**Background**

A rental firm supplies hospitals with disinfection machines by the week. It needs a self-driving robot that treats empty rooms with UV-C light, dry peroxide mist and plasma air cleaning. Units travel by van, are wiped down daily, and get knocked by beds and shoved by hurried staff.

**Goals**

- Run nine of the firm's stock UV-C tubes (T8, 25 W, G13 caps, 25.7 mm across, 436 mm long), and treat surfaces on all sides within 3 m in 15 minutes.
- Keep the tubes shielded while travelling. Tubes must be changeable on the ward without taking covers off.
- Give at least 350 g of mist an hour, for 1.5 hours on one litre of solution.
- Clean the air around it with plasma.
- Drive at 0.7 m/s, and climb and park on 1:10 ramps.
- Work for 2 hours at 450 W from a 24 V battery, and charge at a dock.

**Constraints**

- Pass a 700 mm gap between beds by itself, and turn on the spot there.
- Height at most 1,500 mm when travelling and 2,000 mm at work. Mass at most 90 kg.
- A person entering must stop light and mist, whatever the controller does.
- Parts that close must press on a hand with no more than 100 N.
- Staff must be able to roll it away with a flat battery. What they push it by must bear 150 N forward and 300 N down.
- A leaking bottle must not wet the floor or the electronics.
- Indoors, 5 to 40 °C, with peroxide and disinfectant on every outside surface.
- 200 a year, at a middle price.
- The maker builds small series from sheet metal and formed plastic sheet. It can pay for hard moulds only for hand-sized parts, and two fitters build each unit.

## Design

### What the ward asks of it

Three cases size the robot. On a 1:10 ramp at the full 90 kg, it needs 90 × 9.81 × 0.1 = 88 N to climb or to stay put. At the handle it must bear 150 N forward and 300 N down. Leaning over sideways, the same 90 kg, or 883 N, can stand on one drive wheel.

### Nine tubes under 1.5 m

Light from above head height leaves the undersides of beds and tables dark, and light from below misses worktops. So I want tubes at two levels, facing all round.

A fixed column on the roof would make the robot 1,816 mm high on the road, over the limit of 1,500. All nine tubes on one rising column in two tiers would need twice the stroke and stand near 2,280 mm, over the limit of 2,000. So three tubes ride on a column that rises 470 mm out of the body, and six sit in pairs in three doors at 60, 180 and 300 degrees from the front. The column's bays face the directions between the doors. With the head up, the pins of its tubes clear the roof by more than 8 mm, so a tube can be turned and drawn out.

### A head that closes no harder than it weighs

A Tr12x3 screw lifts the carriage on two size 15 rails. Weight and friction come to about 100 N. At one-third efficiency that takes 100 × 3 / (2π × 0.33) = 145 N mm, and the 35 W motor gives 560 N mm at 600 rpm. That speed is 30 mm/s, so the head is up in 16 seconds.

A nut fixed to the carriage would also pull the head down with the motor's force. Instead the carriage only rests on the nut. Two shoulder screws keep the nut from turning and leave it 40 mm to run on, so over that run a trapped hand feels at most the head's weight, estimated at 75 N. A sensor sees nut and carriage part, and the head rises again. The screw locks itself, so there is no brake.

### Doors that turn inside the bumper circle

A hinged lamp door would stand out into the room. Mine revolve half a turn about an axis 196 mm from the centre. The skin's corner swings on a 72 mm radius, so it reaches 268 mm, inside the bumpers' 284. A geared servo gives 2 N m, 3 at its peak, which is 42 N at that corner. Each door runs in two 6900 bearings, and its eight lamp wires pass through the hollow lower pivot, so there are no slip rings.

### Staying on the floor on a ramp

Two driven wheels on the middle line let it turn on the spot, and four castors carry a little under half of the weight. With rigid wheels, the drive would hang in the air at the foot of a ramp: the front roller climbs about 22 mm, which lifts the middle by about 10. So each drive slides on two 12 mm posts, with 15 mm of droop and 4 mm upward. Four springs of about 100 N press the pair down.

Each wheel has a 100 W motor with a 25:1 gear, rated at 6 N m. The ramp needs 88 × 0.075 / 2 = 3.3 N m. The 0.3 N m brakes hold 7.5 N m a wheel through the gear, or 200 N in all.

With 883 N on one wheel, 27.5 mm outside a bearing pair 25 mm apart, the outer 6202 sees 883 × 52.5 / 25 = 1.85 kN. That is half its static rating of 3.75 kN. The 15 mm C45 axle bends at about 73 MPa there.

Turning on the spot, the robot sweeps 568 mm over its bumpers, which leaves 66 mm a side in a 700 mm gap for steering error. A wider base would stand better and steer worse. To make up for the narrow stance, fixed rollers 3 mm off the floor stand ahead and behind.

### Keeping the peroxide in its place

Nine ultrasonic discs sit in a 316 stainless floor under a polypropylene chamber, sealed with FKM. A routed insert fills the bath but for a well over each disc, one for the float, and a 5 mm gap underneath. Only 0.16 l stays behind, and a litre lasts 0.84 / 0.4 = 2.1 hours at 400 g an hour. A blower sends the mist up a telescopic duct inside the column to twelve slots in the dome. The upper pipe runs inside the lower, so condensate drains back.

The bottle stands in a closed 1.25 l tub behind the front door, under a hood folded and cemented from 1.5 mm PVC sheet, and a 0.9 l tray lies under the chamber. Each has a leak sensor that stops the pump.

### A frame that carries, covers that only cover

A 5 mm steel chassis takes the running gear and an 11 kg battery, low down. Under it, between the castors, lie two sawn steel bars of 3.7 kg each as ballast. Above it, 5 mm aluminium decks stand on pillars and slotted 30 mm posts. These are laser-cut, sawn and turned, and need no tools of their own. The two posts that carry the rails have milled seats.

The covers are 3 mm ASA, thermoformed and routed. Front and rear halves part at the widest line, so they draw straight off the tool. Moulds are kept for small repeated pieces: sonar bezels, hatches and filter drawers. The lamp column and the door reflectors are extrusions, because one section gives mirror, screw ports and stiffness.

The handle is a 10 × 30 mm aluminium bar bent round the back, on steel brackets screwed to the upper deck. Under 300 N down, each leg bends at about 23 MPa at its rear screw.

### Stopping without asking the controller

Three radar sensors hold in a relay with force-guided contacts that feeds lamps and mist. The stop button and the front door's switch work a safety relay, which cuts all drives and lets the wheel brakes close. A small reserve battery lifts the brakes at a button behind the handle, even with the main battery flat.

The main battery holds 24 × 45 = 1,080 Wh. Most cables to the upper body rise beside the rear posts. One hanging loop of drag-chain cable feeds the moving column, and plugs let the covers come away.

### Building it and getting back in

The fitters build upward: chassis with castors, ballast and drives, electronics deck, then lamp deck with posts and lift. The mist unit, doors, upper deck and column follow, and the covers and head come last. The carriage is run along the first rail while the second is tightened, so the second rail follows it. Two screws free the rear base shell and two more the battery, which slides out at the back.

### Check against the brief

- **Nine stock tubes, changed without removing covers:** met: 3 + 6 tubes, in holders 438.5 mm apart, face outward at work.
- **3 m in 15 minutes:** to be tested with a dose meter.
- **Shielded when travelling:** met: the column's pins end 11 mm under the roof, and the door skins cover the other tubes.
- **Mist:** 2.1 hours at 400 g an hour by calculation; the discs' output is to be tested.
- **Plasma cleaning:** fitted. The two modules pass an estimated 40 to 60 m³ an hour, so they clean the air nearby and don't ventilate a ward.
- **Speed:** 535 / 360 × π × 0.15 = 0.70 m/s at rated speed leaves no margin; to be measured, with a faster gear if it falls short.
- **Ramps:** torque and brakes are enough. With springs of 55 N, holding 88 N on 220 N of spring load would take a friction of up to 0.4. Wet vinyl can give less, and a parked robot would slide, so the four springs press with about 100 N each, which needs only 88 / 400 = 0.22. Grip is still to be tested on wet vinyl. The ballast helps to keep the castors loaded. At a crest the wheels have only 4 mm upward, so the robot rocks over it.
- **Two hours at 450 W:** met when new, 1,080 / 450 = 2.4 hours. Aged to 80% it gives 1.9, a miss, so the buyer must agree a replacement age or take a larger battery. The robot has charging contacts; the dock isn't in the model yet.
- **700 mm gap:** met in size, 568 mm; steering through it by lidar, depth camera and sonars is to be tested.
- **Heights:** met, 1,346 and 1,816 mm.
- **Mass:** estimated at 88 kg: 77 for the pieces, 7.5 for the ballast, and about 3 for cables and a litre of solution; to be weighed.
- **Person stops light and mist:** met in the wiring, unless the relay's contact welds; it also lets the lamps relight once the sensors clear. A second relay and a manual reset must be added. The sensors' coverage is to be tested.
- **Closing force:** 75 N for the head and 42 N for a door by calculation; to be measured. If the nut sensor fails, the motor pulls too after 40 mm. Its downward limit of 0.7 A, less 0.35 A at idle, adds an estimated 90 N to the head's weight, which is over 100 N in all, so a second sensor that cuts the motor by itself must be added.
- **Flat battery:** the reserve battery frees the brakes; the push it then takes is to be tested. On a 1:10 ramp the latched button leaves staff holding 88 N; a spring-return one must replace it.
- **Handle loads:** the bar holds by calculation, at 23 MPa down and at most 150 × 506 / 4 / 500 = 38 MPa forward, where 6061-T6 yields near 240; its brackets and the deck under them are to be tested.
- **Leaks:** the tub holds the whole litre, which stands about 95 mm high round the bottle. A 1:10 slope raises the liquid by 196 / 2 × 0.1 = 10 mm at one end of its width, so a rim of 100 mm would spill, and this one is 110 mm high. The tub alone can't catch a jet from the bottle above its rim, so the bottle's close hood reaches 25 mm down into the tub and lifts out with it. Such a jet, a full tub on a ramp, and the room to change the bottle are to be tested.
- **Temperature, peroxide and disinfectant:** to be tested.
- **Price:** not costed.

The narrow base is the main trade-off. The drive springs leave the castors about 380 N, so an estimated 50 N sideways or 65 N forward at the handle lifts a pair of them, and the robot leans about 2 degrees onto a wheel or roller. Against a sill, 88 × 9.81 × 249 / 939 = 229 N is the most it can resist, and the lean takes part of that. Without the ballast it would be 80 × 9.81 × 249 / 939 = 208 N, and much more ballast would break the limit of 90 kg. A hard shove there can still tip it, so standing up to hurried staff counts as missed. Shoves forward, sideways and diagonally, where it resists least, at a sill and on a ramp, must show whether the base has to grow too, and how far it can within the 700 mm gap.

The model that follows has no wider base, and this open question holds up its release.

design.py (build123d, millimetres) builds the pieces and their assembly, and ends with product, the parts list, where each made piece names the folder of its shop programs. Its other words: bodies: what moves as one, the first standing still; joins: how the copies of a body hold; joints: a tree, each at 0 in the pose drawn; stops: copies that meet at the end of a range; couples: gears, screws, belts and cables; rolls: how it runs on the floor; springs: their two ends; cables: drawn only; order: each copy with the way it comes from, and how far; show: about six seconds of the product at work; along: threaded on before the wire is fixed; yearly: how many are made in a year; spec: the ratings, loads, sizes and flows of such a product; drives: what moves each axis; unit: two parts of one bought reducer or screw. Part 1 of 5:

FILE: design.py
"""Self-driving hospital disinfection robot: nine UV-C tubes, dry mist and plasma air cleaning.

The front is -y. A bearing is an angle about z, from the front toward +x.
"""
import math
from collections import defaultdict
from functools import cache

from build123d import *


# ---------------------------------------------------------------- skin
WALL, SEAM, GLUE_LINE, PROUD = 3, 0.8, 0.2, 0.15  # a large formed shell comes out a little proud of its wall
BASE_R, BODY_R = 275, 237
HEM_Z, BODY_TOP, ROOF_Z = 42, 1030, 1148
SLOT_Z = (247, 273)  # the lidar looks out between base and body
SKIN = [(BASE_R, HEM_Z), (BASE_R, 226, 90), (BODY_R, 302, 130), (BODY_R, BODY_TOP)]  # radius, height, blend
SHOULDER = [(BODY_R, BODY_TOP + SEAM), (234, 1072, 90), (194, ROOF_Z, 12), (0, ROOF_Z)]  # a piece apart from the console
BAND_Z, BAND_T = (95, 127), 1.5
BUMPER_Z, BUMPER_H, BUMPER_T, BUMPER_W = 68, 22, 9, 512
BUMPER_LEAD, LEAD_HOLE = 55, 5
ROUTED_R = 3.2  # corner that the trimming cutter leaves
PANEL_W, PANEL_GAP, PANEL_Z, PANEL_SPLIT, COVER_CORNER = 252, 1.5, 368, 844, 35
FACE_Y, FACE_R, FACE_W, FOOT_W = -247, 516, 192, 248  # the raised grey panel: its crown, face and foot
PANEL_RISE = [(BODY_R, PANEL_Z + 4), (BODY_R + 30, PANEL_Z + 29), (BODY_R + 30, BODY_TOP - 106), (BODY_R, BODY_TOP - 6)]
CONSOLE_W = 296
STOP_Z, STOP_D, STOP_HOLE = 963, 56, 22.3  # IEC 60947-5-1 panel hole
LATCH_X, LATCH_Z, LATCH_HOLE = 114, 575, 10.2
KEEPER_Z, STAY_Z, HINGE_Z, DOOR_MAGNET_Z, FRONT_DOOR_TURN = 549, 950, (500, 780), 834, 90  # the lower hinge clears the bottle's tub
HINGE_LEAF, HINGE_KNUCKLE, HINGE_INSET = (26, 40, 2), 3.2, (6, 6.5)  # its axis lies so far along the bevel from the latch's place, and so deep under it
CAMERA_Z, CAMERA_SLOT, SCOOP_H, SCOOP_TILT = 335, (82, 13), 14, 14
PROBE_BEARING, PROBE_Z, PROBE_D = 47, 900, 7
SONARS, SONAR_Z, SONAR_WINDOW, SONAR_FACE = range(0, 360, 30), 1062, (46, 22), (35, 11)
HATCHES, HATCH_Z, HATCH_WINDOW = (-30, 0, 30), 1101, (72, 24)
AIR_BEARINGS, DRAWER_Z, DRAWER_WINDOW, FINGER_GAP = (120, 240), 407, (102, 54), 17  # room air and a fingertip enter above the drawer
DRAWER_OPENING, DRAWER_MID = (DRAWER_WINDOW[0], DRAWER_WINDOW[1] + FINGER_GAP), DRAWER_Z + FINGER_GAP / 2
GRILLE_Z, GRILLE_X, GRILLE_SLOT = range(464, 537, 12), (-31, 0, 31), (27, 6)  # slot sizes
VANE, VANE_T = (14, 12), 1.5  # run and rise of the vanes that throw the cleaned air up, away from the intake
INTAKE_Z, INTAKE_X, INTAKE_SLOT = (-11, 0, 11), (-27, 0, 27), (24, 6)  # in the drawer's front
OUTLET_WINDOW, OUTLET_Z = (92, 82), (GRILLE_Z[0] + GRILLE_Z[-1]) / 2
DUCT_RIM, DUCT_R, DUCT_FOAM = 7, 231, 4.2  # the cover squeezes the foam to 3
VENT_BEARINGS, VENT_Z, VENT_PITCH = (131, 229), 896, 8  # air probe and speaker
SWITCH_Z, SWITCH_HOLE, RESET_BEARING, RELEASE_BEARING = 342, 19.2, 164, 196  # reset button and brake release lie behind the handle
SEAM_STRIP, SEAM_STRIP_Z = (20, 640), 695
TAPE_T = 1  # acrylic foam tape joins ASA to aluminium, and takes up the 0.5 at each end by which 30 K part them
JAMBS, JAMB, JAMB_Z, JAMB_TAPE_W, JAMB_LUG = (-36.5, 36.5), (15, 1.5), (366, 863), 12, 16  # a square tube backs the cover between the grey panel and each lamp door: 0.7 under 50 N
CHEEK_X, CHEEK_Y, CHEEK_SCREW_X = (191, 240, 253), -56, 230  # a light plate closes each end of the lidar slot
CHARGE_Z, CHARGE_WINDOW, DOCK_Z, DOCK_R, DOCK_WINDOW = 156, (50, 38), 290, 236, (24, 7)  # the dock sensor's window
SHELL_SCREWS, SHELL_SCREW_Z = (140, 220), 196
HANDLE_Z, HANDLE_BAR, HANDLE_X = 939, (10, 30), 253
HANDLE_R, HANDLE_BLEND = 276, 150  # it stays within the bumpers' circle
MOUNT_X, MOUNT_Y, MOUNT_H, MOUNT_HOLES = (219, 259), (12, 60), 50, (24, 48)
BRACKET_T, BRACKET_W, BRACKET_FOOT, BRACKET_HOLES = 6, 70, 42, (30, 48)

# ---------------------------------------------------------------- head
HEAD_Z, RIM_Z, RIM_R, CAP_Z, TOP_Z = 1149, (1243, 1289), 209, 1321, 1346
FUNNEL = [(0, HEAD_Z), (95, HEAD_Z, 6), (99, 1162, 20), (198, RIM_Z[0])]
RIM = [(0, RIM_Z[0]), (203, RIM_Z[0], 7), (RIM_R, RIM_Z[1])]
DOME = [(RIM_R, RIM_Z[1]), (208, 1293, 6), (162, 1307, 200), (108, CAP_Z, 30), (0, CAP_Z)]
CAP = [(103, CAP_Z), (99, 1330, 8), (50, TOP_Z, 150), (0, TOP_Z)]
OUTLETS, OUTLET_R, OUTLET_SLOT = range(0, 360, 30), 182, (44, 4)  # 27 m3 an hour leave them at 3.6 m/s
RIM_BORE, DOME_BORE, HEAD_DECK_R = 330, 180, 203
HEAD_DECK_Z = (1263, 1269, RIM_Z[1] - WALL)  # its underside at the duct, on the pillars and at the rim
HEAD_DECK = [(0, HEAD_DECK_Z[0]), (38, HEAD_DECK_Z[0], 10), (72, HEAD_DECK_Z[1], 10), (88, HEAD_DECK_Z[1], 10), (192, HEAD_DECK_Z[2], 10), (HEAD_DECK_R, HEAD_DECK_Z[2])]  # it falls 1:6 to the duct
DUCT_HEAD_D, DUCT_HEAD_L, DUCT_HEAD_SPIGOT, DUCT_SOCKET, DUCT_HEAD_TOP = 70, 31, 60, 10, HEAD_DECK_Z[0] + WALL

# ---------------------------------------------------------------- frame
DECK_T = 5
CHASSIS_Z, BASE_DECK_Z, LAMP_DECK_Z, UPPER_DECK_Z, TOP_DECK_Z = 115, 241, 355, 869.5, 1134  # undersides
CHASSIS_TOP, BASE_DECK_TOP, LAMP_DECK_TOP, UPPER_DECK_TOP, TOP_DECK_TOP = (z + DECK_T for z in (CHASSIS_Z, BASE_DECK_Z, LAMP_DECK_Z, UPPER_DECK_Z, TOP_DECK_Z))
CHASSIS_R, BASE_DECK_R, DECK_R, TOP_DECK_R = 268, 260, 230, 186
PILLAR_D, PILLAR_TAP = 16, 14
POST, POST_LIP, POST_CORE, POST_TAP = 30, 2.2, 6.8, 18  # 30 x 30 profile, slot 8
POST_X, POST_Y, REAR_POST_R = 60, -140, 130
POST_L = TOP_DECK_Z - LAMP_DECK_TOP
DOWEL, DOWEL_SEAT, DOWEL_SLIP, POST_PILOT, POST_DOWEL_R = (8, 12), 7.98, 8.05, 8.2, 13  # ISO 2338; a front post is centred by its screw and clocked by two dowels in its slots
TAB_W, TAB_T, TAB_LEG, TAB_HOLE, DECK_BRACKET_W = 20, 4, 25, 14, 24  # sawn from angle 25 x 25 x 4
NECK_R, COLLAR_R, COLLAR_T, WIPER_T = 94, 122, 5, 1
EDGE_R, EDGE_FOOT_R, EDGE_LEAD = 106, 109, 11  # a switching ring forms the lip of the neck; its leads pass the wiper and a bush in the top deck
BATTERY, BATTERY_EAR, BATTERY_PLUG = (300, 220, 112), (140, 18, 3), (-100, 60)  # it slides out at the back
BOARD, BOARD_R, BOARD_HOLES, BOARD_T, BOARD_LIFT = (130, 90), 3, (120, 80), 1.6, 8
SOCKETS = {  # where each plug stands on its board
    "Power board": {"battery plus": (-52, 28), "battery minus": (-56, 10.5), "to contactor": (-33, 30), "from contactor": (-15, 33),
                    "charger": (-56, -7), "switch": (-28, -8), "wheels": (-12, 0), "lamps": (8, 0), "mist": (28, 0), "air": (48, 0),
                    "computer": (-56, -27), "relay": (8, -31), "lidar": (19, -31), "logic": (31, -31), "link": (48, -31)},
    "Control board": {"logic": (-57, 10), "drives": (-57, -4), "ring": (-48, 30), "fan": (-37, 30), "level": (-26, 30), "computer": (-13, 30), "servos": (3, 30), "sonars": (19, 30),
                      "air probe": (35, 30), "humidity": (51, 30), "lift": (-38, -30), "pump": (-21, -30), "valve": (-10, -30), "link": (6, -30), "lower limit": (23, -30),
                      "upper limit": (37, -30), "leak": (57, -12), "tub leak": (57, 14), "edge": (57, -24), "nut": (35, 19), "presence": (-57, -22)},
}
LIDAR_Y, LIDAR_Z, CAMERA_Y = -215, 213, -228
SCREEN_H, SCREEN_FOOT, SCREEN_L, WING_L = 30, 18, 100, 250
EAR_T, THICK_EAR_T, EAR_REACH = 3, 4, 7  # bought boxes are held by two ears; with thick ones the screws end inside the deck, under the drip tray and an air module
BOXES = {"Computer": (150, 110, 50), "Wheel driver": (120, 70, 30), "Safety relay": (90, 23, 75), "Contactor": (60, 45, 60), "Ballast": (96, 38, 26),
         "Atomiser driver": (90, 60, 24), "Speaker": (56, 30, 46), "Air probe": (56, 30, 46), "Air module": (116, 66, 200), "Pump": (44, 56, 58), "Valve": (22, 44, 34),
         "Lamp relay": (44, 32, 34), "Presence sensor": (30, 16, 30), "Door switch": (28, 14, 40), "Release battery": (84, 46, 30)}

# ---------------------------------------------------------------- running gear
WHEEL_D, WHEEL_W, TRACK = 150, 34, 466
AXLE_Z = WHEEL_D / 2
HUB_D, HUB_NOSE, HUB_NOSE_D, HUB_L = 120, 5, 22.5, 25  # the nose bears on the outer bearing's inner ring, and the keyway runs through it
BLOCK_X, BLOCK_L, BLOCK_SQ, BLOCK_W, EAR_H = 165, 46, 60, 132, 25
GUIDE_Y, GUIDE_D, GUIDE_SEAT, BUSHING = 50, 12, (12.02, 20), (21, 30)  # two LM12UU a post
GUIDE_HOUSING, HOUSING_BOLT_Y, HOUSING_DOWEL_Y = (30, BLOCK_W, 75), 14, 29  # the bushings' middles lie 45 apart: under 200 N each at rest, of 410 rated
GUIDE_X = BLOCK_X + BLOCK_L / 2
BUMP, DROOP, BUFFER_T, REBOUND_T = 4, 15, 2, 3  # the foot of a 1:8 ramp takes 12.5 of the droop; leaning 2 degrees, it stands on a drive wheel's rubber pad
BUMP_PAD = (20, CHASSIS_Z - AXLE_Z - BLOCK_SQ / 2 - BUMP)
SPRING_Z = AXLE_Z - BLOCK_SQ / 2 + EAR_H
GUIDE_Z, GUIDE_TOP = SPRING_Z - GUIDE_SEAT[1], CHASSIS_TOP + GUIDE_HOUSING[2] + DROOP + REBOUND_T
SPRING = {"wire": 2, "outer": 18, "active_coils": 14, "free_length": 81, "fitted_length": CHASSIS_Z - SPRING_Z}  # 102 N each, 60 N at full droop: the castors keep 44% of the weight
B6202, B6900, B608 = (15, 35, 11), (10, 22, 6), (8, 22, 7)
SEAT_6202, SEAT_6900, SEAT_608 = (size[1] - 0.01 for size in (B6202, B6900, B608))  # K7
BUSHING_SEAT = BUSHING[0] + 0.03  # F7, with retaining compound
AXLE_X, AXLE_L, AXLE_COLLAR, KEY, KEYS_AT = 140, 95.5, (46, 60), (18, 5), (12, 84)  # DIN 6885 keys
MOTOR_HOLES, RETAINER_HOLES, SEAT_DEPTH = 47, 40, 36
CASTOR_X, CASTOR_Y = 123, 178  # as far out as the swivels clear the base, so that it stands on 10 degrees with the head up
CASTOR_D, CASTOR_H, CASTOR_TRAIL, CASTOR_PLATE, CASTOR_HOLES = 60, 80, 20, (50, 3), 38
ROLLER_Y, ROLLER_D, ROLLER_W, ROLLER_OFFSET, ROLLER_LIFT = 238, 50, 18, 11, 3  # anti-tip rollers ahead and behind: clear of the floor, and first onto a sill
BASE_WEIGHT, WEIGHT_Y, WEIGHT_HOLES = (150, 80, 40), 169, 100  # 3.7 kg each, under the chassis: above the castors' swivelling wheels, and clear of the battery's screws

# ---------------------------------------------------------------- lamps and doors
TUBE_D, TUBE_L, PIN_PITCH = 25.7, 436.2, 12.7  # G13 cap, IEC 60061
HOLDER_D, HOLDER_H, HOLDER_FIX, HOLDER_ROTOR = 28, 12, 11, (19, 1)
LAMP_SPAN = 462.5  # 438.5 between the holders: IEC 60081 allows the tube 437.4, and the holders' sprung rotors take up the rest
DOORS, DOOR_AXIS, DOOR_W, DOOR_Z, DOOR_GAP, DOOR_TURN = (60, 180, 300), 196, 128, 380, (4.5, 2), 180
END_T = 3
DOOR_H = LAMP_SPAN + 2 * END_T
DOOR_TONGUE, DOOR_NOTCH = 16, (16.4, END_T + 1)  # each end plate locates the skin sideways, and leaves it room to grow
SKIN_FOOT_X, SKIN_FOOT, SKIN_TAPE = 48, (24, 2), (19, 460)  # the reflector's two feet, on which the skin is taped
DOOR_TUBE, DOOR_PORT, WIRE_HOLE = (28, 18), (12, -4), 6
PIVOT_FLANGE, PIVOT_SHOULDER, PIVOT_L, PIVOT_BORE = (34, 3), 11, 39.5, 7  # eight lamp wires of 1.5 pass
HOUSING_D, HOUSING_H, HOUSING_RIM, HOUSING_PCD = 48, 9, 7, 38
COUPLING_D, COUPLING_L, COUPLING_SCREWS, FLAT, FLAT_L = 25, 24, (6, 18), 0.5, 9  # each set screw bears on a flat
MOTOR_SHAFT_D, SCREW_END_D = 8, 6
COUPLINGS = {"Coupling": (MOTOR_SHAFT_D, SCREW_END_D), "Door coupling": (B6900[0], MOTOR_SHAFT_D)}  # lower and upper bore
SERVO_RISE, SERVO_HOLES, SERVO_FEET = 32, (32, 22), 39
LINER_A, LINER_T, LINER_EAR = 75, 1.5, (89, 8)

# ---------------------------------------------------------------- lift
STROKE, LEAD, SCREW_Y = 470, 3, -133  # raised, the column's tubes clear the roof with their pins
COLUMN_R, COLUMN_WALL, BAY_R, BAYS, COLUMN_TUBE_R, PORT_R = 92, 2.5, 42, (0, 120, 240), 70, 80
HEAD_PLATE_T, CARRIAGE_T = 6, 8
COLUMN_Z = TOP_DECK_Z - BUFFER_T - STROKE
COLUMN_L = HEAD_Z - HEAD_PLATE_T - COLUMN_Z
HOLDER_SEAT_H = COLUMN_L - LAMP_SPAN
CARRIAGE_Z = COLUMN_Z - CARRIAGE_T
RAIL_Z, RAIL_L, RAIL_PITCH, RAIL_END, RAIL_USED = 560, 570, 40, 25, (0, 2, 4, 6, 7, 9, 11, 13)  # MGN15
RAIL_W, RAIL_SEAT = 15, (15.8, 0.8)  # milled along each front post
RAIL_SHIFT = ((RAIL_SEAT[0] - RAIL_W) / 2, 0)  # the first rail lies against its seat's outer shoulder; the second has room to follow the carriage
GUIDE_BLOCK, GUIDE_BLOCK_HOLES, GUIDE_BLOCK_Z = (32, 42, 16), (25, 20), (581, 631)
UPRIGHT_W, UPRIGHT_T, UPRIGHT_TAPS = 156, 12, (-60, -22, 22, 60)
UPRIGHT_Y = POST_Y + POST / 2 - RAIL_SEAT[1] + GUIDE_BLOCK[2]
UPRIGHT_H = CARRIAGE_Z - RAIL_Z
STANDOFF_L, THRUST_BLOCK, THRUST_HOLES, LIFT_MOTOR_HOLES = 45, (60, 38, 18), (46, 24), 24
THRUST_Z = LAMP_DECK_TOP + STANDOFF_L
NUT_BODY, NUT_FLANGE = (22, 30), (41, 6)  # the carriage only rests on the nut, so that the head closes by its weight of 75 N and no more
NUT_PIN, NUT_PIN_X, NUT_PIN_THREAD = (5, 70), 16, 7  # two shoulder screws keep the nut from turning, and leave it 40 to run on; by as much a hand can lift the head
NUT_SENSOR, NUT_SENSOR_X, NUT_SENSOR_GAP, SENSOR_LEAD_HOLE = (22, 20, 8), 7, 1, 4.5  # it looks down on the nut's flange
NUT_SENSOR_Z = CARRIAGE_Z - NUT_BODY[1] + NUT_FLANGE[1] + NUT_SENSOR_GAP + NUT_SENSOR[1] / 2
SENSOR_Z, STOP_BLOCK = (565, 1122), (30, 24, 14)  # the sensors work without contact, slide in their slot, and mark 5 and 460 of the stroke

# ---------------------------------------------------------------- mist
CHAMBER_LEG, LEG_STUD, LEG_SEAL = 65, 9, (10, 1.5)  # each leg stands on a sealing washer in the drip tray
LEG_Z = LAMP_DECK_TOP + WALL + LEG_SEAL[1]
FLOOR_Z, FLOOR_T, FLOOR_R, FLOOR_PCD = LEG_Z + CHAMBER_LEG, 2.5, 100, 182
CHAMBER_D, CHAMBER_WALL, CHAMBER_H, LID_T, WELD_GAP = 160, 5, 122, 8, 0.3
FLANGE_Z, FLANGE_T, FLANGE_SOCKET = FLOOR_Z + FLOOR_T, 12, 6
GASKET, GASKET_GROOVE, GASKET_R = (155, 3), (4, 2.3), 80  # an O-ring that clings to its groove, squeezed 23% when the flange lies on the floor
FLANGE_SLEEVE, SLEEVE_HOLE, FLANGE_WASHER = (6, 4.2), 6.2, (12, 4.3, 1)  # steel sleeves take the screws' preload; the ring's 1.1 kN put 2.2 MPa on the PP under the washers
CHAMBER_Z = FLANGE_Z + FLANGE_T - FLANGE_SOCKET
LID_Z = CHAMBER_Z + CHAMBER_H - LID_T
ATOMISERS, ATOMISER_R, FEED_R = range(0, 360, 40), 44, 66
BATH_GAP, BATH_INSERT_T, BATH_WELL = 5, 25, 22  # 29 deep, the bath holds 0.16 l: a litre gives 2.1 hours at 400 g an hour
DRIP_TRAY = [(0, LAMP_DECK_TOP), (104, LAMP_DECK_TOP, 8), (107, LAMP_DECK_TOP + 31)]  # 0.9 l
LEAK_Y, LEAK_Z = -30, LAMP_DECK_TOP + WALL
UPPER_DUCT_Z, DUCT_HOLE = 630, 67
LOWER_DUCT, UPPER_DUCT = (63, 3, 1128 - LID_Z), (50, 2, DUCT_HEAD_TOP - DUCT_HEAD_L + DUCT_SOCKET - UPPER_DUCT_Z)  # outside, wall, length; the upper runs inside, so that condensate drains back
CHUTE, CHUTE_WALL, CHUTE_R = (50, 30, 68), 2, 3  # its bore is the blower's outlet
FAN_Y, FAN_D, FAN_AXIS_Z, FAN_FOOT_T, FAN_HOLES = -53, 75, 40, 3, (-30.5, 8)  # a radial blower: 27 m3 an hour against the 90 Pa of chute, duct, ports and outlets
BOTTLE, TRAY_Y = (110, 60, 200), -194  # filled to its litre, it has room for the drained bath
TRAY, TRAY_FRONT, TRAY_END, TRAY_T, TRAY_DRAFT = (186, BOTTLE[1] + 1, 110), 96, 41, 2, 3  # 1.25 l, so that a litre stays in on a 1:10 ramp; its slanted front corners centre the bottle
BOTTLE_NECK, HOOD_T, HOOD_GAP, HOOD_REACH = 22, 1.5, 0.7, 25  # the hood reaches so far down into the tub
TUB_SENSOR = (76, -190)
PUMP_PLATE, PUMP_PLATE_Z = (148, 100, 5), 770  # pump and valve hang over the tub, and the bottle lifts out under them

CLEAR = {3: 3.4, 4: 4.5, 5: 5.5, 6: 6.6, 8: 9}
PITCH = {3: 0.5, 4: 0.7, 5: 0.8, 6: 1, 8: 1.25}
SUNK = 2.24  # ISO 10642 head, in diameters

# ---------------------------------------------------------------- places
FLIP, OUT, ALONG_X = Rot(0, 180, 0), Rot(90, 0, 0), Rot(0, 90, 0)  # turn +z down, to -y, to +x
SIDES = (1, -1)
UP = (Align.CENTER, Align.CENTER, Align.MIN)
DOWN = (Align.CENTER, Align.CENTER, Align.MAX)


def polar(bearing, r=0, z=0):
    """The place at that bearing, radius and height; its -y points outward."""
    return Rot(0, 0, bearing) * Pos(0, -r, z)


def square(dx, dy=None):
    return [Pos(i * dx / 2, j * (dy or dx) / 2) for i in SIDES for j in SIDES]


def pair(x, y=0):
    return [Pos(s * x, y) for s in SIDES]


def each(outer, inner):
    return [a * b for a in outer for b in inner]


def lifted(places, z, turn=Location()):
    return [p * Pos(0, 0, z) * turn for p in places]


def ears(name):
    return pair(BOXES[name][0] / 2 + EAR_REACH)


def ear_t(name):
    return THICK_EAR_T if name in UNDER_DECK else EAR_T


def tab_ring(bearings, r, width=TAB_W):
    """Tabs whose two edges touch a wall of that inner radius."""
    return [polar(b, math.sqrt(r**2 - (width / 2) ** 2)) for b in bearings]


def tab_holes(tabs):
    return each(tabs, [Pos(0, TAB_HOLE)])


FACE_CENTRE = FACE_Y + FACE_R
BEVEL_TOP = Vector(FACE_W / 2, FACE_CENTRE - math.sqrt(FACE_R**2 - (FACE_W / 2) ** 2))
BEVEL_WAY = (Vector(FOOT_W / 2, -math.sqrt(BODY_R**2 - (FOOT_W / 2) ** 2)) - BEVEL_TOP).normalized()
BEVEL_OUT = Vector(BEVEL_WAY.Y, -BEVEL_WAY.X)
LATCH = BEVEL_TOP + BEVEL_WAY * ((LATCH_X - BEVEL_TOP.X) / BEVEL_WAY.X)
ON_BEVEL = Plane(LATCH, BEVEL_WAY, BEVEL_OUT).location
ON_HINGE = ON_BEVEL * Pos(HINGE_INSET[0], 0, -HINGE_INSET[1])  # y is the hinge's axis; turned over, it lies on the left bevel
HINGE_SCREWS = [Pos(HINGE_LEAF[2] - HINGE_KNUCKLE, s * 9, 7 - HINGE_LEAF[0]) * ALONG_X for s in SIDES]

DRIVE_SIDES = [Rot(0, 0, 0), Rot(0, 0, 180)]
GUIDES = each(DRIVE_SIDES, [Pos(GUIDE_X, s * GUIDE_Y) for s in SIDES])
CASTORS = square(2 * CASTOR_X, 2 * CASTOR_Y)
ROLLERS = [polar(b, ROLLER_Y) for b in (0, 180)]
WEIGHTS = [Pos(0, s * WEIGHT_Y) for s in SIDES]
WEIGHT_BOLTS = each(WEIGHTS, pair(WEIGHT_HOLES / 2))
HOUSING_BOLTS, HOUSING_DOWELS = ([Pos(0, s * y) for s in SIDES] for y in (HOUSING_BOLT_Y, HOUSING_DOWEL_Y))
GUIDE_HOUSINGS = each(DRIVE_SIDES, [Pos(GUIDE_X, 0)])
BATTERY_BOLTS, BATTERY_STUDS = (pair(50, s * (BATTERY[1] + BATTERY_EAR[1]) / 2) for s in SIDES)
LOW_PILLARS, HIGH_PILLARS = square(380, 250), pair(112, -72) + pair(112, 165)
FRONT_POSTS, REAR_POSTS = pair(POST_X, POST_Y), [polar(b, REAR_POST_R) for b in AIR_BEARINGS]
POSTS = FRONT_POSTS + REAR_POSTS
POST_DOWELS = [post * polar(face, POST_DOWEL_R) for post, side in zip(FRONT_POSTS, SIDES) for face in (0, 90 * side)]
BASE_TABS = tab_ring((-62, -15, 15, 62), BASE_R - WALL)
SHELL_BRACKETS = tab_ring(SHELL_SCREWS, BASE_R - WALL)
SHELL_FOOT = Pos(0, TAB_HOLE + 1)
SHELL_FEET = each(SHELL_BRACKETS, [SHELL_FOOT])
FRONT_TABS, SEAM_STRIPS = tab_ring((-84, -38, 38, 84), BODY_R - WALL), tab_ring((90, 270), BODY_R - WALL)
CONSOLE_TABS = each([Pos(0, FACE_CENTRE)], tab_ring((-5, 5), FACE_R - WALL))
FRONT_SCREWS, REAR_SCREWS = (-85, 85), (95, 148, 212, 265)
SKIRT_TABS = tab_ring(FRONT_SCREWS + REAR_SCREWS, BODY_R - WALL)
SKIRT_SCREW_Z = LAMP_DECK_Z - TAB_HOLE
CHARGER_R, CONTACTS = 250, pair(11)
LIDAR, LIDAR_FEET, LIDAR_SCREWS = Pos(0, LIDAR_Y), pair(42), pair(20)
CAMERA, CAMERA_FEET, CAMERA_SCREWS = Pos(0, CAMERA_Y + 25), pair(20, 16), pair(22.5)
SCREEN = Pos(0, -186)
WINGS = [Pos(s * 144, -87) * Rot(0, 0, s * 39) for s in SIDES]
CHEEK_TABS = pair(CHEEK_SCREW_X, CHEEK_Y)
BASE_UNITS = {"Computer": Pos(0, 136), "Wheel driver": Pos(0, -68), "Safety relay": Pos(172, 64) * Rot(0, 0, 90), "Contactor": Pos(-178, 58) * Rot(0, 0, 90)}
BOARDS = {"Power board": Pos(-70, 22), "Control board": Pos(70, 22)}
BOARD_SCREWS = square(*BOARD_HOLES) + [Pos(0, s * BOARD_HOLES[1] / 2) for s in SIDES]
BALLASTS, COLUMN_BALLAST = [polar(b, 95) for b in DOORS], Pos(0, 53)
UNDER_DECK = {"Atomiser driver": Rot(0, 0, 90), "Lamp relay": polar(AIR_BEARINGS[1], 190), "Release battery": polar(AIR_BEARINGS[0], 190)}
PRESENCE_SENSORS, DOOR_SWITCH = [polar(b, 168) for b in (0, *AIR_BEARINGS)], Pos(0, -226)
AIR_MODULES = [polar(b, 185) for b in AIR_BEARINGS]
VENT_UNITS = {"Air probe": polar(VENT_BEARINGS[0], 203), "Speaker": polar(VENT_BEARINGS[1], 203)}
PUMP_UNITS = {"Pump": Pos(-31, -14), "Valve": Pos(42, -14)}
PUMP_PLATE_SCREWS = pair(POST_X, 36)
DOOR_AXES = [polar(b, DOOR_AXIS) for b in DOORS]
HOUSING_SCREWS = [polar(b, HOUSING_PCD / 2) for b in (0, 120, 240)]
DOOR_HOLDERS = [Pos(*DOOR_TUBE), Pos(-DOOR_TUBE[0], DOOR_TUBE[1]) * Rot(0, 0, 180)]
COLUMN_HOLDERS = [polar(b, COLUMN_TUBE_R) for b in BAYS]
HEAD_PORTS, STUD_PORTS = ([polar(b + 60 + s * 17, PORT_R) for b in BAYS] for s in SIDES)
COLUMN_WAYS = [polar(b + 60, 58) for b in BAYS]
LIFT_SCREW = Pos(0, SCREW_Y)
NUT_PINS = pair(NUT_PIN_X)
FLOOR_BOLTS = [polar(b, FLOOR_PCD / 2) for b in range(30, 360, 60)]
FAN_FEET = [Pos(FAN_HOLES[0], s * FAN_HOLES[1]) for s in SIDES]
FAN_SCREWS = each([Pos(0, FAN_Y)], FAN_FEET)
FEED = polar(60, FEED_R)
COLLAR_SCREWS, EDGE_WAY = [polar(b, (EDGE_FOOT_R + COLLAR_R) / 2) for b in (45, 135, 225, 315)], polar(200, EDGE_R)
HANDLE_SIDES = [Pos(0, sum(MOUNT_Y) / 2) * side for side in DRIVE_SIDES]
HANDLE_PITCH = MOUNT_HOLES[1] - MOUNT_HOLES[0]
HANDLE_FEET = [Pos(MOUNT_X[0] - BRACKET_HOLES[0], s * BRACKET_HOLES[1] / 2) for s in SIDES]
DECK_BRACKETS = each(POSTS, [Pos(0, -POST / 2) * Rot(0, 0, 180)])
GROMMET_HOLE = 26
CHASSIS_WAYS = square(356, 176)[:2] + [Pos(-178, -88)]
BASE_WAYS = pair(160, -16) + pair(48, -118) + [Pos(0, 216)]
RISERS = each([polar(b, 128) for b in AIR_BEARINGS], pair(36))
FRONT_WAY, MIST_WAY = Pos(137, -2), Pos(64, 120)  # the lamp deck has no opening beside the bottle


# ---------------------------------------------------------------- sketching and drilling
def outline(points):
    """The face inside points (x, y) or (x, y, corner radius)."""
    marks = []
    for before, point, after in zip([points[-1], *points], points, [*points[1:], points[0]]):
        here = Vector(*point[:2])
        if len(point) > 2 and point[2]:
            a, b = ((Vector(*p[:2]) - here).normalized() for p in (before, after))
            half, r = math.radians(a.get_angle(b)) / 2, point[2]
            marks.append((here + a * (r / math.tan(half)), here + (a + b).normalized() * (r / math.sin(half) - r), here + b * (r / math.tan(half))))
        else:
            marks.append((here,))
    edges = []
    for mark, following in zip(marks, [*marks[1:], marks[0]]):
        if len(mark) == 3:
            edges.append(Edge.make_three_point_arc(*mark))
        if (mark[-1] - following[0]).length > 1e-6:
            edges.append(Edge.make_line(mark[-1], following[0]))
    face = Face(Wire(edges))
    return face if face.normal_at().Z > 0 else -face


def beside(points, t):
    """The open line that runs t to the left of points, its bends concentric with theirs."""
    spots = [Vector(*p[:2]) for p in points]
    ways = [(b - a).normalized() for a, b in zip(spots, spots[1:])]
    line = []
    for point, spot, a, b in zip(points, spots, [ways[0], *ways], [*ways, ways[-1]]):
        moved = spot + Vector(-a.Y - b.Y, a.X + b.X) * (t / (1 + a.dot(b)))
        line.append((moved.X, moved.Y, point[2] - math.copysign(t, a.cross(b).Z * t) if len(point) > 2 else 0))
    return line


def strip(points, t):
    """The section of a sheet t thick that lies to the left of points."""
    return outline([*points, *beside(points, t)[::-1]])


def mirrored(points):
    """A right half, closed by its left half."""
    return [*points, *[(-p[0], *p[1:]) for p in points[::-1] if p[0]]]


def box_outline(w, h, r=0):
    return outline([(w / 2, -h / 2, r), (w / 2, h / 2, r), (-w / 2, h / 2, r), (-w / 2, -h / 2, r)])


def disc(d):
    return Face(Wire.make_circle(d / 2))


def hexagon(af):
    return outline([(af / math.sqrt(3) * math.cos(k * math.pi / 3), af / math.sqrt(3) * math.sin(k * math.pi / 3)) for k in range(6)])


def spin(section, mode=Mode.ADD):
    """Revolves a section (radius, height) about z."""
    return revolve(Plane.XZ * section, Axis.Z, mode=mode)


def drill(d, depth, places):
    with Locations(*places):
        Cylinder(d / 2, depth, align=DOWN, mode=Mode.SUBTRACT)


def tap(m, depth, places, core=True):
    """A blind thread, with its tap-drill hole three pitches deeper."""
    drill(m, depth, places)
    if core:
        r, deep = round(m - PITCH[m], 1) / 2, depth + 3 * PITCH[m]
        drill(2 * r, deep, places)
        with Locations(*lifted(places, -deep, FLIP)):
            Cone(r, 0, 0.6 * r, align=UP, mode=Mode.SUBTRACT)


def countersink(m, depth, places):
    drill(CLEAR[m], depth, places)
    with Locations(*lifted(places, 0, FLIP)):
        Cone(SUNK * m / 2, 0, SUNK * m / 2, align=UP, mode=Mode.SUBTRACT)


def pierce(face, places, depth):
    """Cuts that face depth deep along each place's +z."""
    extrude([p * face for p in places], depth, mode=Mode.SUBTRACT)


def window(size, bearings, z, r=ROUTED_R, inner=190):
    pierce(box_outline(*size, r), [polar(b, inner, z) * OUT for b in bearings], 100)


def plate(face, t, holes=(), cutouts=()):
    """A flat plate on z = 0. holes: (diameter, places); cutouts: faces."""
    with BuildPart() as part:
        with BuildSketch():
            add(face)
            if cutouts:
                add(list(cutouts), mode=Mode.SUBTRACT)
            for d, places in holes:
                with Locations(*places):
                    Circle(d / 2, mode=Mode.SUBTRACT)
        extrude(amount=t)
    return part.part


def turned(profile):
    with BuildPart() as part:
        spin(outline(profile))
    return part.part


def pipe(d, wall, length):
    return plate(disc(d), length, [(d - 2 * wall, [Pos()])])


# ---------------------------------------------------------------- covers
def half_skin(z0, z1):
    """The front half of the skin between two heights."""
    with BuildPart() as part:
        spin(strip(SKIN, WALL))
        with Locations((0, -SEAM / 2, z0)):
            Box(600, 300, z1 - z0, align=(Align.CENTER, Align.MAX, Align.MIN), mode=Mode.INTERSECT)
    return part.part


def make_front_base_shell():
    with BuildPart() as part:
        add(half_skin(HEM_Z, SLOT_Z[0]))
        drill(LEAD_HOLE, 8, [polar(BUMPER_LEAD, BASE_R + 1, BUMPER_Z) * OUT])
    return part.part


def make_rear_base_shell():
    with BuildPart() as part:
        add(half_skin(HEM_Z, SLOT_Z[1] - SEAM))
        window(CHARGE_WINDOW, [0], CHARGE_Z)
        drill(LEAD_HOLE, 8, [polar(-BUMPER_LEAD, BASE_R + 1, BUMPER_Z) * OUT])
        drill(CLEAR[4], 8, [polar(b - 180, BASE_R + 1, SHELL_SCREW_Z) * OUT for b in SHELL_SCREWS])
    return part.part


SHELL_BRACKET_T = 3


def make_shell_bracket():
    """Stands on the chassis, and takes a screw of the rear base shell."""
    t, rise = SHELL_BRACKET_T, SHELL_SCREW_Z - CHASSIS_TOP
    with BuildPart() as part:
        extrude(Plane.YZ * strip([(0, rise + 8), (0, 0, 2 * t), (22, 0)], t), TAB_W / 2, both=True)
        drill(CLEAR[4], t, lifted([SHELL_FOOT], t))
        drill(4, t, [Pos(0, 0, rise) * OUT])
    return part.part


DOOR_OPENING, DOOR_MID = (DOOR_W + 2 * DOOR_GAP[0], DOOR_H + 2 * DOOR_GAP[1]), DOOR_Z + DOOR_H / 2
PANEL_NOTCH = mirrored([(PANEL_W / 2 + PANEL_GAP, PANEL_Z - PANEL_GAP, ROUTED_R), (PANEL_W / 2 + PANEL_GAP, BODY_TOP, COVER_CORNER), (180, BODY_TOP), (180, BODY_TOP + 20)])
SCOOP = Pos(0, 2 - BODY_R, CAMERA_Z - CAMERA_SLOT[1] / 2) * Rot(90 - SCOOP_TILT, 0, 0)


def make_front_cover():
    with BuildPart() as part:
        add(half_skin(SLOT_Z[1], BODY_TOP))
        pierce(outline(PANEL_NOTCH), [OUT], 300)
        window(DOOR_OPENING, (DOORS[0], DOORS[2]), DOOR_MID)
        window(CAMERA_SLOT, [0], CAMERA_Z, CAMERA_SLOT[1] / 2)
        pierce(Pos(0, -SCOOP_H / 2) * box_outline(80, SCOOP_H + 4), [SCOOP], 8)
        drill(PROBE_D, 8, [polar(PROBE_BEARING, BODY_R + 1, PROBE_Z) * OUT])
        drill(CLEAR[4], 8, [polar(b, BODY_R + 1, SKIRT_SCREW_Z) * OUT for b in FRONT_SCREWS])
    return part.part


VENT_HOLES = [polar(b - 180 + math.degrees(i * VENT_PITCH / BODY_R), BODY_R + 1, VENT_Z + j * VENT_PITCH) * OUT for b in VENT_BEARINGS for i in range(-2, 3) for j in (-1, 0, 1)]
MOUNT_WINDOW, MOUNT_MID = (MOUNT_Y[1] - MOUNT_Y[0] + 1, MOUNT_H + 1), sum(MOUNT_Y) / 2
SWITCH_HOLES = [polar(0, BODY_R, SWITCH_Z) * OUT, *[polar(b - 180, BODY_R, HANDLE_Z) * OUT for b in (RESET_BEARING, RELEASE_BEARING)]]


def make_rear_cover():
    quarters = [b - 180 for b in AIR_BEARINGS]
    with BuildPart() as part:
        add(half_skin(SLOT_Z[1], BODY_TOP))
        window(DOOR_OPENING, [0], DOOR_MID)
        window(DOCK_WINDOW, [0], DOCK_Z, DOCK_WINDOW[1] / 2)
        window(DRAWER_OPENING, quarters, DRAWER_MID)
        pierce(box_outline(*GRILLE_SLOT, GRILLE_SLOT[1] / 2), [polar(b, 190, z) * Pos(x, 0) * OUT for b in quarters for z in GRILLE_Z for x in GRILLE_X], 100)
        pierce(box_outline(*MOUNT_WINDOW, 10.5), [Pos(0, -MOUNT_MID) * polar(90 * s, 190, HANDLE_Z) * OUT for s in SIDES], 100)
        drill(SWITCH_HOLE, 8, lifted(SWITCH_HOLES, 1))
        drill(3, 8, VENT_HOLES)
        drill(CLEAR[4], 8, [polar(b - 180, BODY_R + 1, SKIRT_SCREW_Z) * OUT for b in REAR_SCREWS])
    return part.part


@cache
def panel_body(inset):
    """The body with the raised panel on it, as a solid that lies inset under the skin."""
    foot, tip = (LATCH - BEVEL_OUT * inset + BEVEL_WAY * s for s in (70, -70))
    with BuildPart() as part:
        with BuildSketch(Plane.XY.offset(PANEL_Z - 40)) as plan:
            add(outline(mirrored([(tip.X, tip.Y), (foot.X, foot.Y)])))
            with Locations((0, FACE_CENTRE)):
                Circle(FACE_R - inset, mode=Mode.INTERSECT)
            fillet([v for v in plan.vertices() if v.Y < -220], 14 - inset)
        extrude(amount=BODY_TOP - PANEL_Z + 80)
        rise = [Vector(*p[:2]) for p in beside(PANEL_RISE, inset)]
        low, high = rise[0] - (rise[1] - rise[0]) * 0.5, rise[3] + (rise[3] - rise[2]) * 0.3
        spin(outline([(0, low.Y), *[(p.X, p.Y) for p in (low, rise[1], rise[2], high)], (0, high.Y)]), Mode.INTERSECT)
        with Locations((0, 0, PANEL_Z - 40)):
            Cylinder(BODY_R - inset, BODY_TOP - PANEL_Z + 80, align=UP)
    return part.part


def make_front_door():
    with BuildPart() as part:
        add(panel_body(0))
        add(panel_body(WALL), mode=Mode.SUBTRACT)
        extrude(OUT * outline(mirrored([(PANEL_W / 2, PANEL_Z), (PANEL_W / 2, PANEL_SPLIT - 1)])), 300, mode=Mode.INTERSECT)
        drill(LATCH_HOLE, 6, [Pos(0, 0, LATCH_Z) * ON_BEVEL * Pos(0, 0, 1)])
    return part.part


CONSOLE_CUT = [(PANEL_W / 2, PANEL_SPLIT - 20), (PANEL_W / 2, BODY_TOP + PANEL_GAP, COVER_CORNER + PANEL_GAP), (180, BODY_TOP + PANEL_GAP), (180, PANEL_SPLIT - 20)]


def make_console():
    with BuildPart() as part:
        add(panel_body(0))
        add(panel_body(WALL), mode=Mode.SUBTRACT)
        extrude(OUT * outline(mirrored([(CONSOLE_W / 2, PANEL_SPLIT + 1), (CONSOLE_W / 2, BODY_TOP)])), 300, mode=Mode.INTERSECT)
        for s in SIDES:
            pierce(outline([(s * p[0], *p[1:]) for p in CONSOLE_CUT]), [OUT], 300)
        drill(STOP_HOLE, 8, [Pos(0, FACE_Y - 1, STOP_Z) * OUT])
    return part.part


def make_seam_strip():
    """Bonded behind the rear cover's edge, it tucks behind the front cover's."""
    return plate(box_outline(*SEAM_STRIP, 3), WALL)


def make_jamb():
    side, wall = JAMB
    return plate(box_outline(side, side, wall), JAMB_Z[1] - JAMB_Z[0], cutouts=[box_outline(side - 2 * wall, side - 2 * wall)])


def make_slot_cheek():
    """Its outer edge follows the flare of the skin; the origin is its screw."""
    inner, top, foot = (x - CHEEK_SCREW_X for x in CHEEK_X)
    low, high = 0.3 - TAB_HOLE, SLOT_Z[1] - SEAM - BASE_DECK_TOP - TAB_HOLE
    return plate(outline([(inner, low), (foot, low, 1), (top, high, 1), (inner, high)]), WALL, [(CLEAR[4], [Pos()])])


def under(profile, inset):
    """The section of the solid that lies inset under a roof-like profile."""
    line = beside(profile, inset)
    return outline([(0, line[0][1]), *line])


def make_shoulder():
    with BuildPart() as part:
        spin(strip(SHOULDER, WALL))
        split(bisect_by=Plane.XY.offset(SHOULDER[0][1]))
        drill(2 * EDGE_R, 10, [Pos(0, 0, ROOF_Z)])
        drill(CLEAR[4], 10, lifted(COLLAR_SCREWS, ROOF_Z))
        window(SONAR_WINDOW, SONARS, SONAR_Z)
        window(HATCH_WINDOW, HATCHES, HATCH_Z)
    return part.part


@cache
def shoulder_body(inset):
    with BuildPart() as part:
        spin(under(SHOULDER, inset))
    return part.part


INSERT_T, INSERT_DRAFT, SONAR_BACK = 2, 1, 222


def shoulder_insert(size, z, gap):
    """A moulded plug that lies flush in a window of the shoulder, with a flange behind the wall."""
    behind = polar(0, 200, z) * OUT
    with BuildPart() as flange:
        extrude(behind * box_outline(size[0] + 8, size[1] + 6, 4), 40)
        add(shoulder_body(WALL), mode=Mode.INTERSECT)
        add(shoulder_body(WALL + INSERT_T), mode=Mode.SUBTRACT)
    with BuildPart() as part:
        extrude(behind * box_outline(size[0] - 2 * gap + 0.6, size[1] - 2 * gap + 0.6, ROUTED_R + 0.5), 40, taper=INSERT_DRAFT)
        add(shoulder_body(0), mode=Mode.INTERSECT)
        add(shoulder_body(WALL), mode=Mode.SUBTRACT)
        add(flange.part)
    return part.part


def sonar_opening():
    return extrude(polar(0, SONAR_BACK, SONAR_Z) * OUT * box_outline(SONAR_FACE[0] + 1, SONAR_FACE[1] + 1, 2.4), 18, taper=INSERT_DRAFT, mode=Mode.PRIVATE)


def make_sonar_bezel():
    with BuildPart() as part:
        extrude(polar(0, SONAR_BACK, SONAR_Z) * OUT * box_outline(SONAR_FACE[0] + 5, SONAR_FACE[1] + 5, 4), 18, taper=-INSERT_DRAFT)
        add(shoulder_body(WALL + 1), mode=Mode.INTERSECT)
        add(shoulder_insert(SONAR_WINDOW, SONAR_Z, 0.1))
        add(sonar_opening(), mode=Mode.SUBTRACT)
    return part.part


def make_shoulder_hatch():
    with BuildPart() as part:
        add(shoulder_insert(HATCH_WINDOW, HATCH_Z, 1))
        with BuildPart(mode=Mode.SUBTRACT):
            extrude(polar(0, 200, HATCH_Z) * OUT * box_outline(HATCH_WINDOW[0] - 5, HATCH_WINDOW[1] - 5, 2.5), 40, taper=INSERT_DRAFT)
            add(shoulder_body(WALL), mode=Mode.INTERSECT)
    return part.part


def make_microphone_hatch():
    with BuildPart() as part:
        add(make_shoulder_hatch())
        drill(6, 40, [polar(0, BODY_R, HATCH_Z) * OUT])
    return part.part


def curved_strip(r, t, angle, height):
    """A strip bent to radius r inside, centred on the front."""
    with BuildPart() as part:
        revolve(Rot(0, 0, -90 - angle / 2) * (Plane.XZ * outline([(r, 0), (r + t, 0), (r + t, height), (r, height)])), Axis.Z, angle)
    return part.part


BAND_ANGLE, DOOR_ANGLE = 89.8, 2 * math.degrees(math.asin(DOOR_W / 2 / BODY_R))


def make_band():
    return curved_strip(BASE_R, BAND_T, BAND_ANGLE, BAND_Z[1] - BAND_Z[0])


ANGLE = [(0, 0), (TAB_LEG, 0), (TAB_LEG, TAB_T), (TAB_T, TAB_T), (TAB_T, TAB_LEG), (0, TAB_LEG)]
ANGLE_FOOT, ANGLE_BACK = Pos(0, TAB_HOLE, TAB_T), Pos(0, TAB_T, TAB_HOLE) * Rot(-90, 0, 0)


def angle_piece(width, foot_hole, back_hole):
    with BuildPart() as part:
        extrude(Plane.YZ * outline(ANGLE), width / 2, both=True)
        drill(foot_hole, TAB_T, [ANGLE_FOOT])
        drill(back_hole, TAB_T, [ANGLE_BACK])
    return part.part


def make_cover_tab():
    return angle_piece(TAB_W, CLEAR[4], 4)


def make_deck_bracket():
    return angle_piece(DECK_BRACKET_W, CLEAR[5], CLEAR[5])


STAY_T = 4


def make_panel_stay():
    """Reaches from a front post to the back of the grey panel's bevel."""
    x = POST_X + POST / 2
    knee, toe = (LATCH - BEVEL_OUT * (WALL + STAY_T) + BEVEL_WAY * s for s in (14, -12))
    with BuildPart() as part:
        extrude(strip([(x, POST_Y + 12), (x, POST_Y - 26, 2 * STAY_T), (knee.X, knee.Y, STAY_T), (toe.X, toe.Y)], STAY_T), 12, both=True)
        drill(CLEAR[5], STAY_T, [Pos(x + STAY_T, POST_Y) * ALONG_X])
    return part.part


def make_hinge_stay():
    """Reaches from a front post to the fixed leaf of a hinge."""
    x = POST_X + POST / 2
    toe = (ON_HINGE * Pos(-HINGE_KNUCKLE - STAY_T, 0, -9)).position
    knee = toe - BEVEL_OUT * ((toe.X - x) / BEVEL_OUT.X)
    with BuildPart() as part:
        extrude(strip([(x, POST_Y + 12), (x, knee.Y, 2 * STAY_T), (toe.X, toe.Y)], STAY_T), 16, both=True)
        drill(CLEAR[5], STAY_T, [Pos(x + STAY_T, POST_Y) * ALONG_X])
        drill(4, HINGE_LEAF[2] + STAY_T, each([ON_HINGE], HINGE_SCREWS))
    return part.part


HANDLE_TURN = math.degrees(math.acos((HANDLE_X - HANDLE_BLEND) / (HANDLE_R - HANDLE_BLEND)))
HANDLE_Y = (HANDLE_R - HANDLE_BLEND) * math.sin(math.radians(HANDLE_TURN))  # where its straight legs end

def make_handle():
    with BuildPart() as part:
        with BuildSketch():
            with BuildLine():
                leg = Line((HANDLE_X, MOUNT_Y[0]), (HANDLE_X, HANDLE_Y))
                blend = JernArc(leg @ 1, leg % 1, HANDLE_BLEND, HANDLE_TURN)
                bow = JernArc(blend @ 1, blend % 1, HANDLE_R, 180 - 2 * HANDLE_TURN)
                blend = JernArc(bow @ 1, bow % 1, HANDLE_BLEND, HANDLE_TURN)
                Line(blend @ 1, (-HANDLE_X, MOUNT_Y[0]))
                offset(amount=HANDLE_BAR[0] / 2)
            make_face()
            with Locations((0, MOUNT_Y[0])):
                Rectangle(600, 20, align=(Align.CENTER, Align.MAX), mode=Mode.SUBTRACT)
        extrude(amount=HANDLE_BAR[1] / 2, both=True)
        countersink(6, HANDLE_BAR[0], HANDLE_SCREWS)
    return part.part


HANDLE_SCREWS = each(HANDLE_SIDES, [Pos(HANDLE_X + HANDLE_BAR[0] / 2, s * HANDLE_PITCH / 2) * ALONG_X for s in SIDES])
MOUNT_L, MOUNT_W, MOUNT_SEAT, MOUNT_GROOVE = MOUNT_X[1] - MOUNT_X[0], MOUNT_Y[1] - MOUNT_Y[0], HANDLE_X - HANDLE_BAR[0] / 2 - MOUNT_X[0], HANDLE_BAR[1] + 0.4


def make_handle_mount():
    with BuildPart() as part:
        extrude(box_outline(MOUNT_W, MOUNT_H, 10), MOUNT_L)
        fillet(part.edges().group_by(Axis.Z)[-1], 4)
        pierce(box_outline(MOUNT_W + 2, MOUNT_GROOVE), [Pos(0, 0, MOUNT_SEAT)], MOUNT_L)
        drill(CLEAR[6], MOUNT_L, lifted(pair(HANDLE_PITCH / 2), MOUNT_L))
    return part.part


def make_handle_bracket():
    x, rise = MOUNT_X[0], HANDLE_Z - UPPER_DECK_TOP
    with BuildPart() as part:
        extrude(Plane.XZ * strip([(x - BRACKET_FOOT, 0), (x, 0, 2 * BRACKET_T), (x, rise + 22)], BRACKET_T), BRACKET_W / 2, both=True)
        drill(CLEAR[5], BRACKET_T, lifted(HANDLE_FEET, BRACKET_T))
        drill(6, BRACKET_T, [Pos(x, s * HANDLE_PITCH / 2, rise) * ALONG_X for s in SIDES])
    return part.part


DRAWER_BACK, DRAWER_BOX, DRAWER_DRAFT, FILTER = 158, (92.6, 42.6), 0.6, (85, 25, 40)
FILTER_R, FILTER_RIB, FILTER_FOAM = 198, (6, 2.5), 1.2  # the module's roof squeezes the foam on the filter to 0.8
FILTER_SEAT = polar(0, FILTER_R, 2.5 - DRAWER_BOX[1] / 2)


def drawer_pocket():
    """The filter stands across it between four ribs: the air comes in ahead of it, and rises behind it."""
    with BuildSketch() as floor:
        add(Pos(0, -DRAWER_BACK - 44.5) * box_outline(FILTER[0] + 0.6, 80, 1))
        Circle(BODY_R - WALL - 1.8, mode=Mode.INTERSECT)
        with Locations(*each([polar(0, FILTER_R)], square(FILTER[0] + 0.6, FILTER[1] + FILTER_RIB[1] + 0.4))):
            Rectangle(*FILTER_RIB, mode=Mode.SUBTRACT)
    return extrude(Pos(0, 0, FILTER_SEAT.position.Z) * floor.face(), 56, taper=-DRAWER_DRAFT, mode=Mode.PRIVATE)


def intake_slots():
    slot = box_outline(*INTAKE_SLOT, INTAKE_SLOT[1] / 2)
    return [extrude(Pos(x, -222, z) * OUT * slot, 18, taper=-DRAWER_DRAFT, mode=Mode.PRIVATE) for x in INTAKE_X for z in INTAKE_Z]


def make_filter_drawer():
    with BuildPart() as front:
        extrude(polar(0, 200) * OUT * box_outline(DRAWER_WINDOW[0] - 3, DRAWER_WINDOW[1] - 3, ROUTED_R), 40)
        Cylinder(BODY_R - WALL, 100, mode=Mode.SUBTRACT)
    with BuildPart() as part:
        extrude(polar(0, DRAWER_BACK) * OUT * box_outline(*DRAWER_BOX, 1), 90, taper=-DRAWER_DRAFT)
        add(front.part)
        Cylinder(BODY_R, 100, mode=Mode.INTERSECT)
        add(drawer_pocket(), mode=Mode.SUBTRACT)
        add(intake_slots(), mode=Mode.SUBTRACT)
        drill(10.2, 3, [polar(0, DRAWER_BACK) * Rot(-90, 0, 0)])
    return part.part


AIR_FACE = AIR_MODULES[0].position.length + BOXES["Air module"][1] / 2


def duct_frame(r0, r1):
    """A frame round an air module's inlet and outlet, between two radii."""
    low, high = DRAWER_MID - DRAWER_OPENING[1] / 2 - DUCT_RIM, OUTLET_Z + OUTLET_WINDOW[1] / 2 + DUCT_RIM
    with BuildPart() as part:
        extrude(polar(0, AIR_FACE, (low + high) / 2) * OUT * box_outline(BOXES["Air module"][0] - 2, high - low, 6), 30)
        Cylinder(r1, 2 * high + 2, mode=Mode.INTERSECT)
        Cylinder(r0, 2 * high + 2, mode=Mode.SUBTRACT)
        window(DRAWER_OPENING, [0], DRAWER_MID)
        window((DRAWER_OPENING[0], OUTLET_WINDOW[1]), [0], OUTLET_Z)
    return part.part


def make_air_duct():
    """Joins the module's inlet to the drawer's opening, and its outlet, through vanes, to the grille."""
    run, rise = VANE
    with BuildPart() as vanes:
        for z in GRILLE_Z[1:]:
            lip = z - GRILLE_SLOT[1] / 2
            spin(strip([(DUCT_R - VANE_T, lip), (DUCT_R - VANE_T - run, lip - rise)], VANE_T))
        extrude(polar(0, AIR_FACE, OUTLET_Z) * OUT * box_outline(DRAWER_OPENING[0] + 2, OUTLET_WINDOW[1]), 30, mode=Mode.INTERSECT)
    with BuildPart() as part:
        add(duct_frame(AIR_FACE - 1, DUCT_R))
        add(vanes.part)
    return part.part


# ---------------------------------------------------------------- head
def dish(profile, z0, z1):
    """A formed round shell, trimmed level at both heights."""
    ends = [Vector(*p[:2]) for p in (profile[0], profile[1], profile[-2], profile[-1])]
    first, last = (a + (a - b).normalized() * (12 if a.X else 0) for a, b in (ends[:2], ends[:1:-1]))
    with BuildPart() as part:
        spin(strip([(first.X, first.Y), *profile[1:-1], (last.X, last.Y)], WALL))
        with Locations((0, 0, z0)):
            Box(600, 600, z1 - z0, align=UP, mode=Mode.INTERSECT)
    return part.part


def make_funnel():
    with BuildPart() as part:
        add(dish(FUNNEL, HEAD_Z - 1, RIM_Z[0] - GLUE_LINE))
        for d, places in ((DUCT_HOLE, [Pos()]), (CLEAR[5], STUD_PORTS), (16, COLUMN_WAYS[2:])):
            drill(d, WALL, lifted(places, HEAD_Z + WALL))
    return part.part


def make_light_rim():
    with BuildPart() as part:
        add(dish(RIM, RIM_Z[0] - 1, RIM_Z[1]))
        drill(RIM_BORE, WALL, [Pos(0, 0, RIM_Z[0] + WALL)])
    return part.part


def make_dome():
    with BuildPart() as part:
        add(dish(DOME, RIM_Z[1] + GLUE_LINE, CAP_Z + 1))
        drill(DOME_BORE, WALL, [Pos(0, 0, CAP_Z)])
        pierce(box_outline(*OUTLET_SLOT, OUTLET_SLOT[1] / 2), [polar(b, OUTLET_R, RIM_Z[1]) for b in OUTLETS], 30)
    return part.part
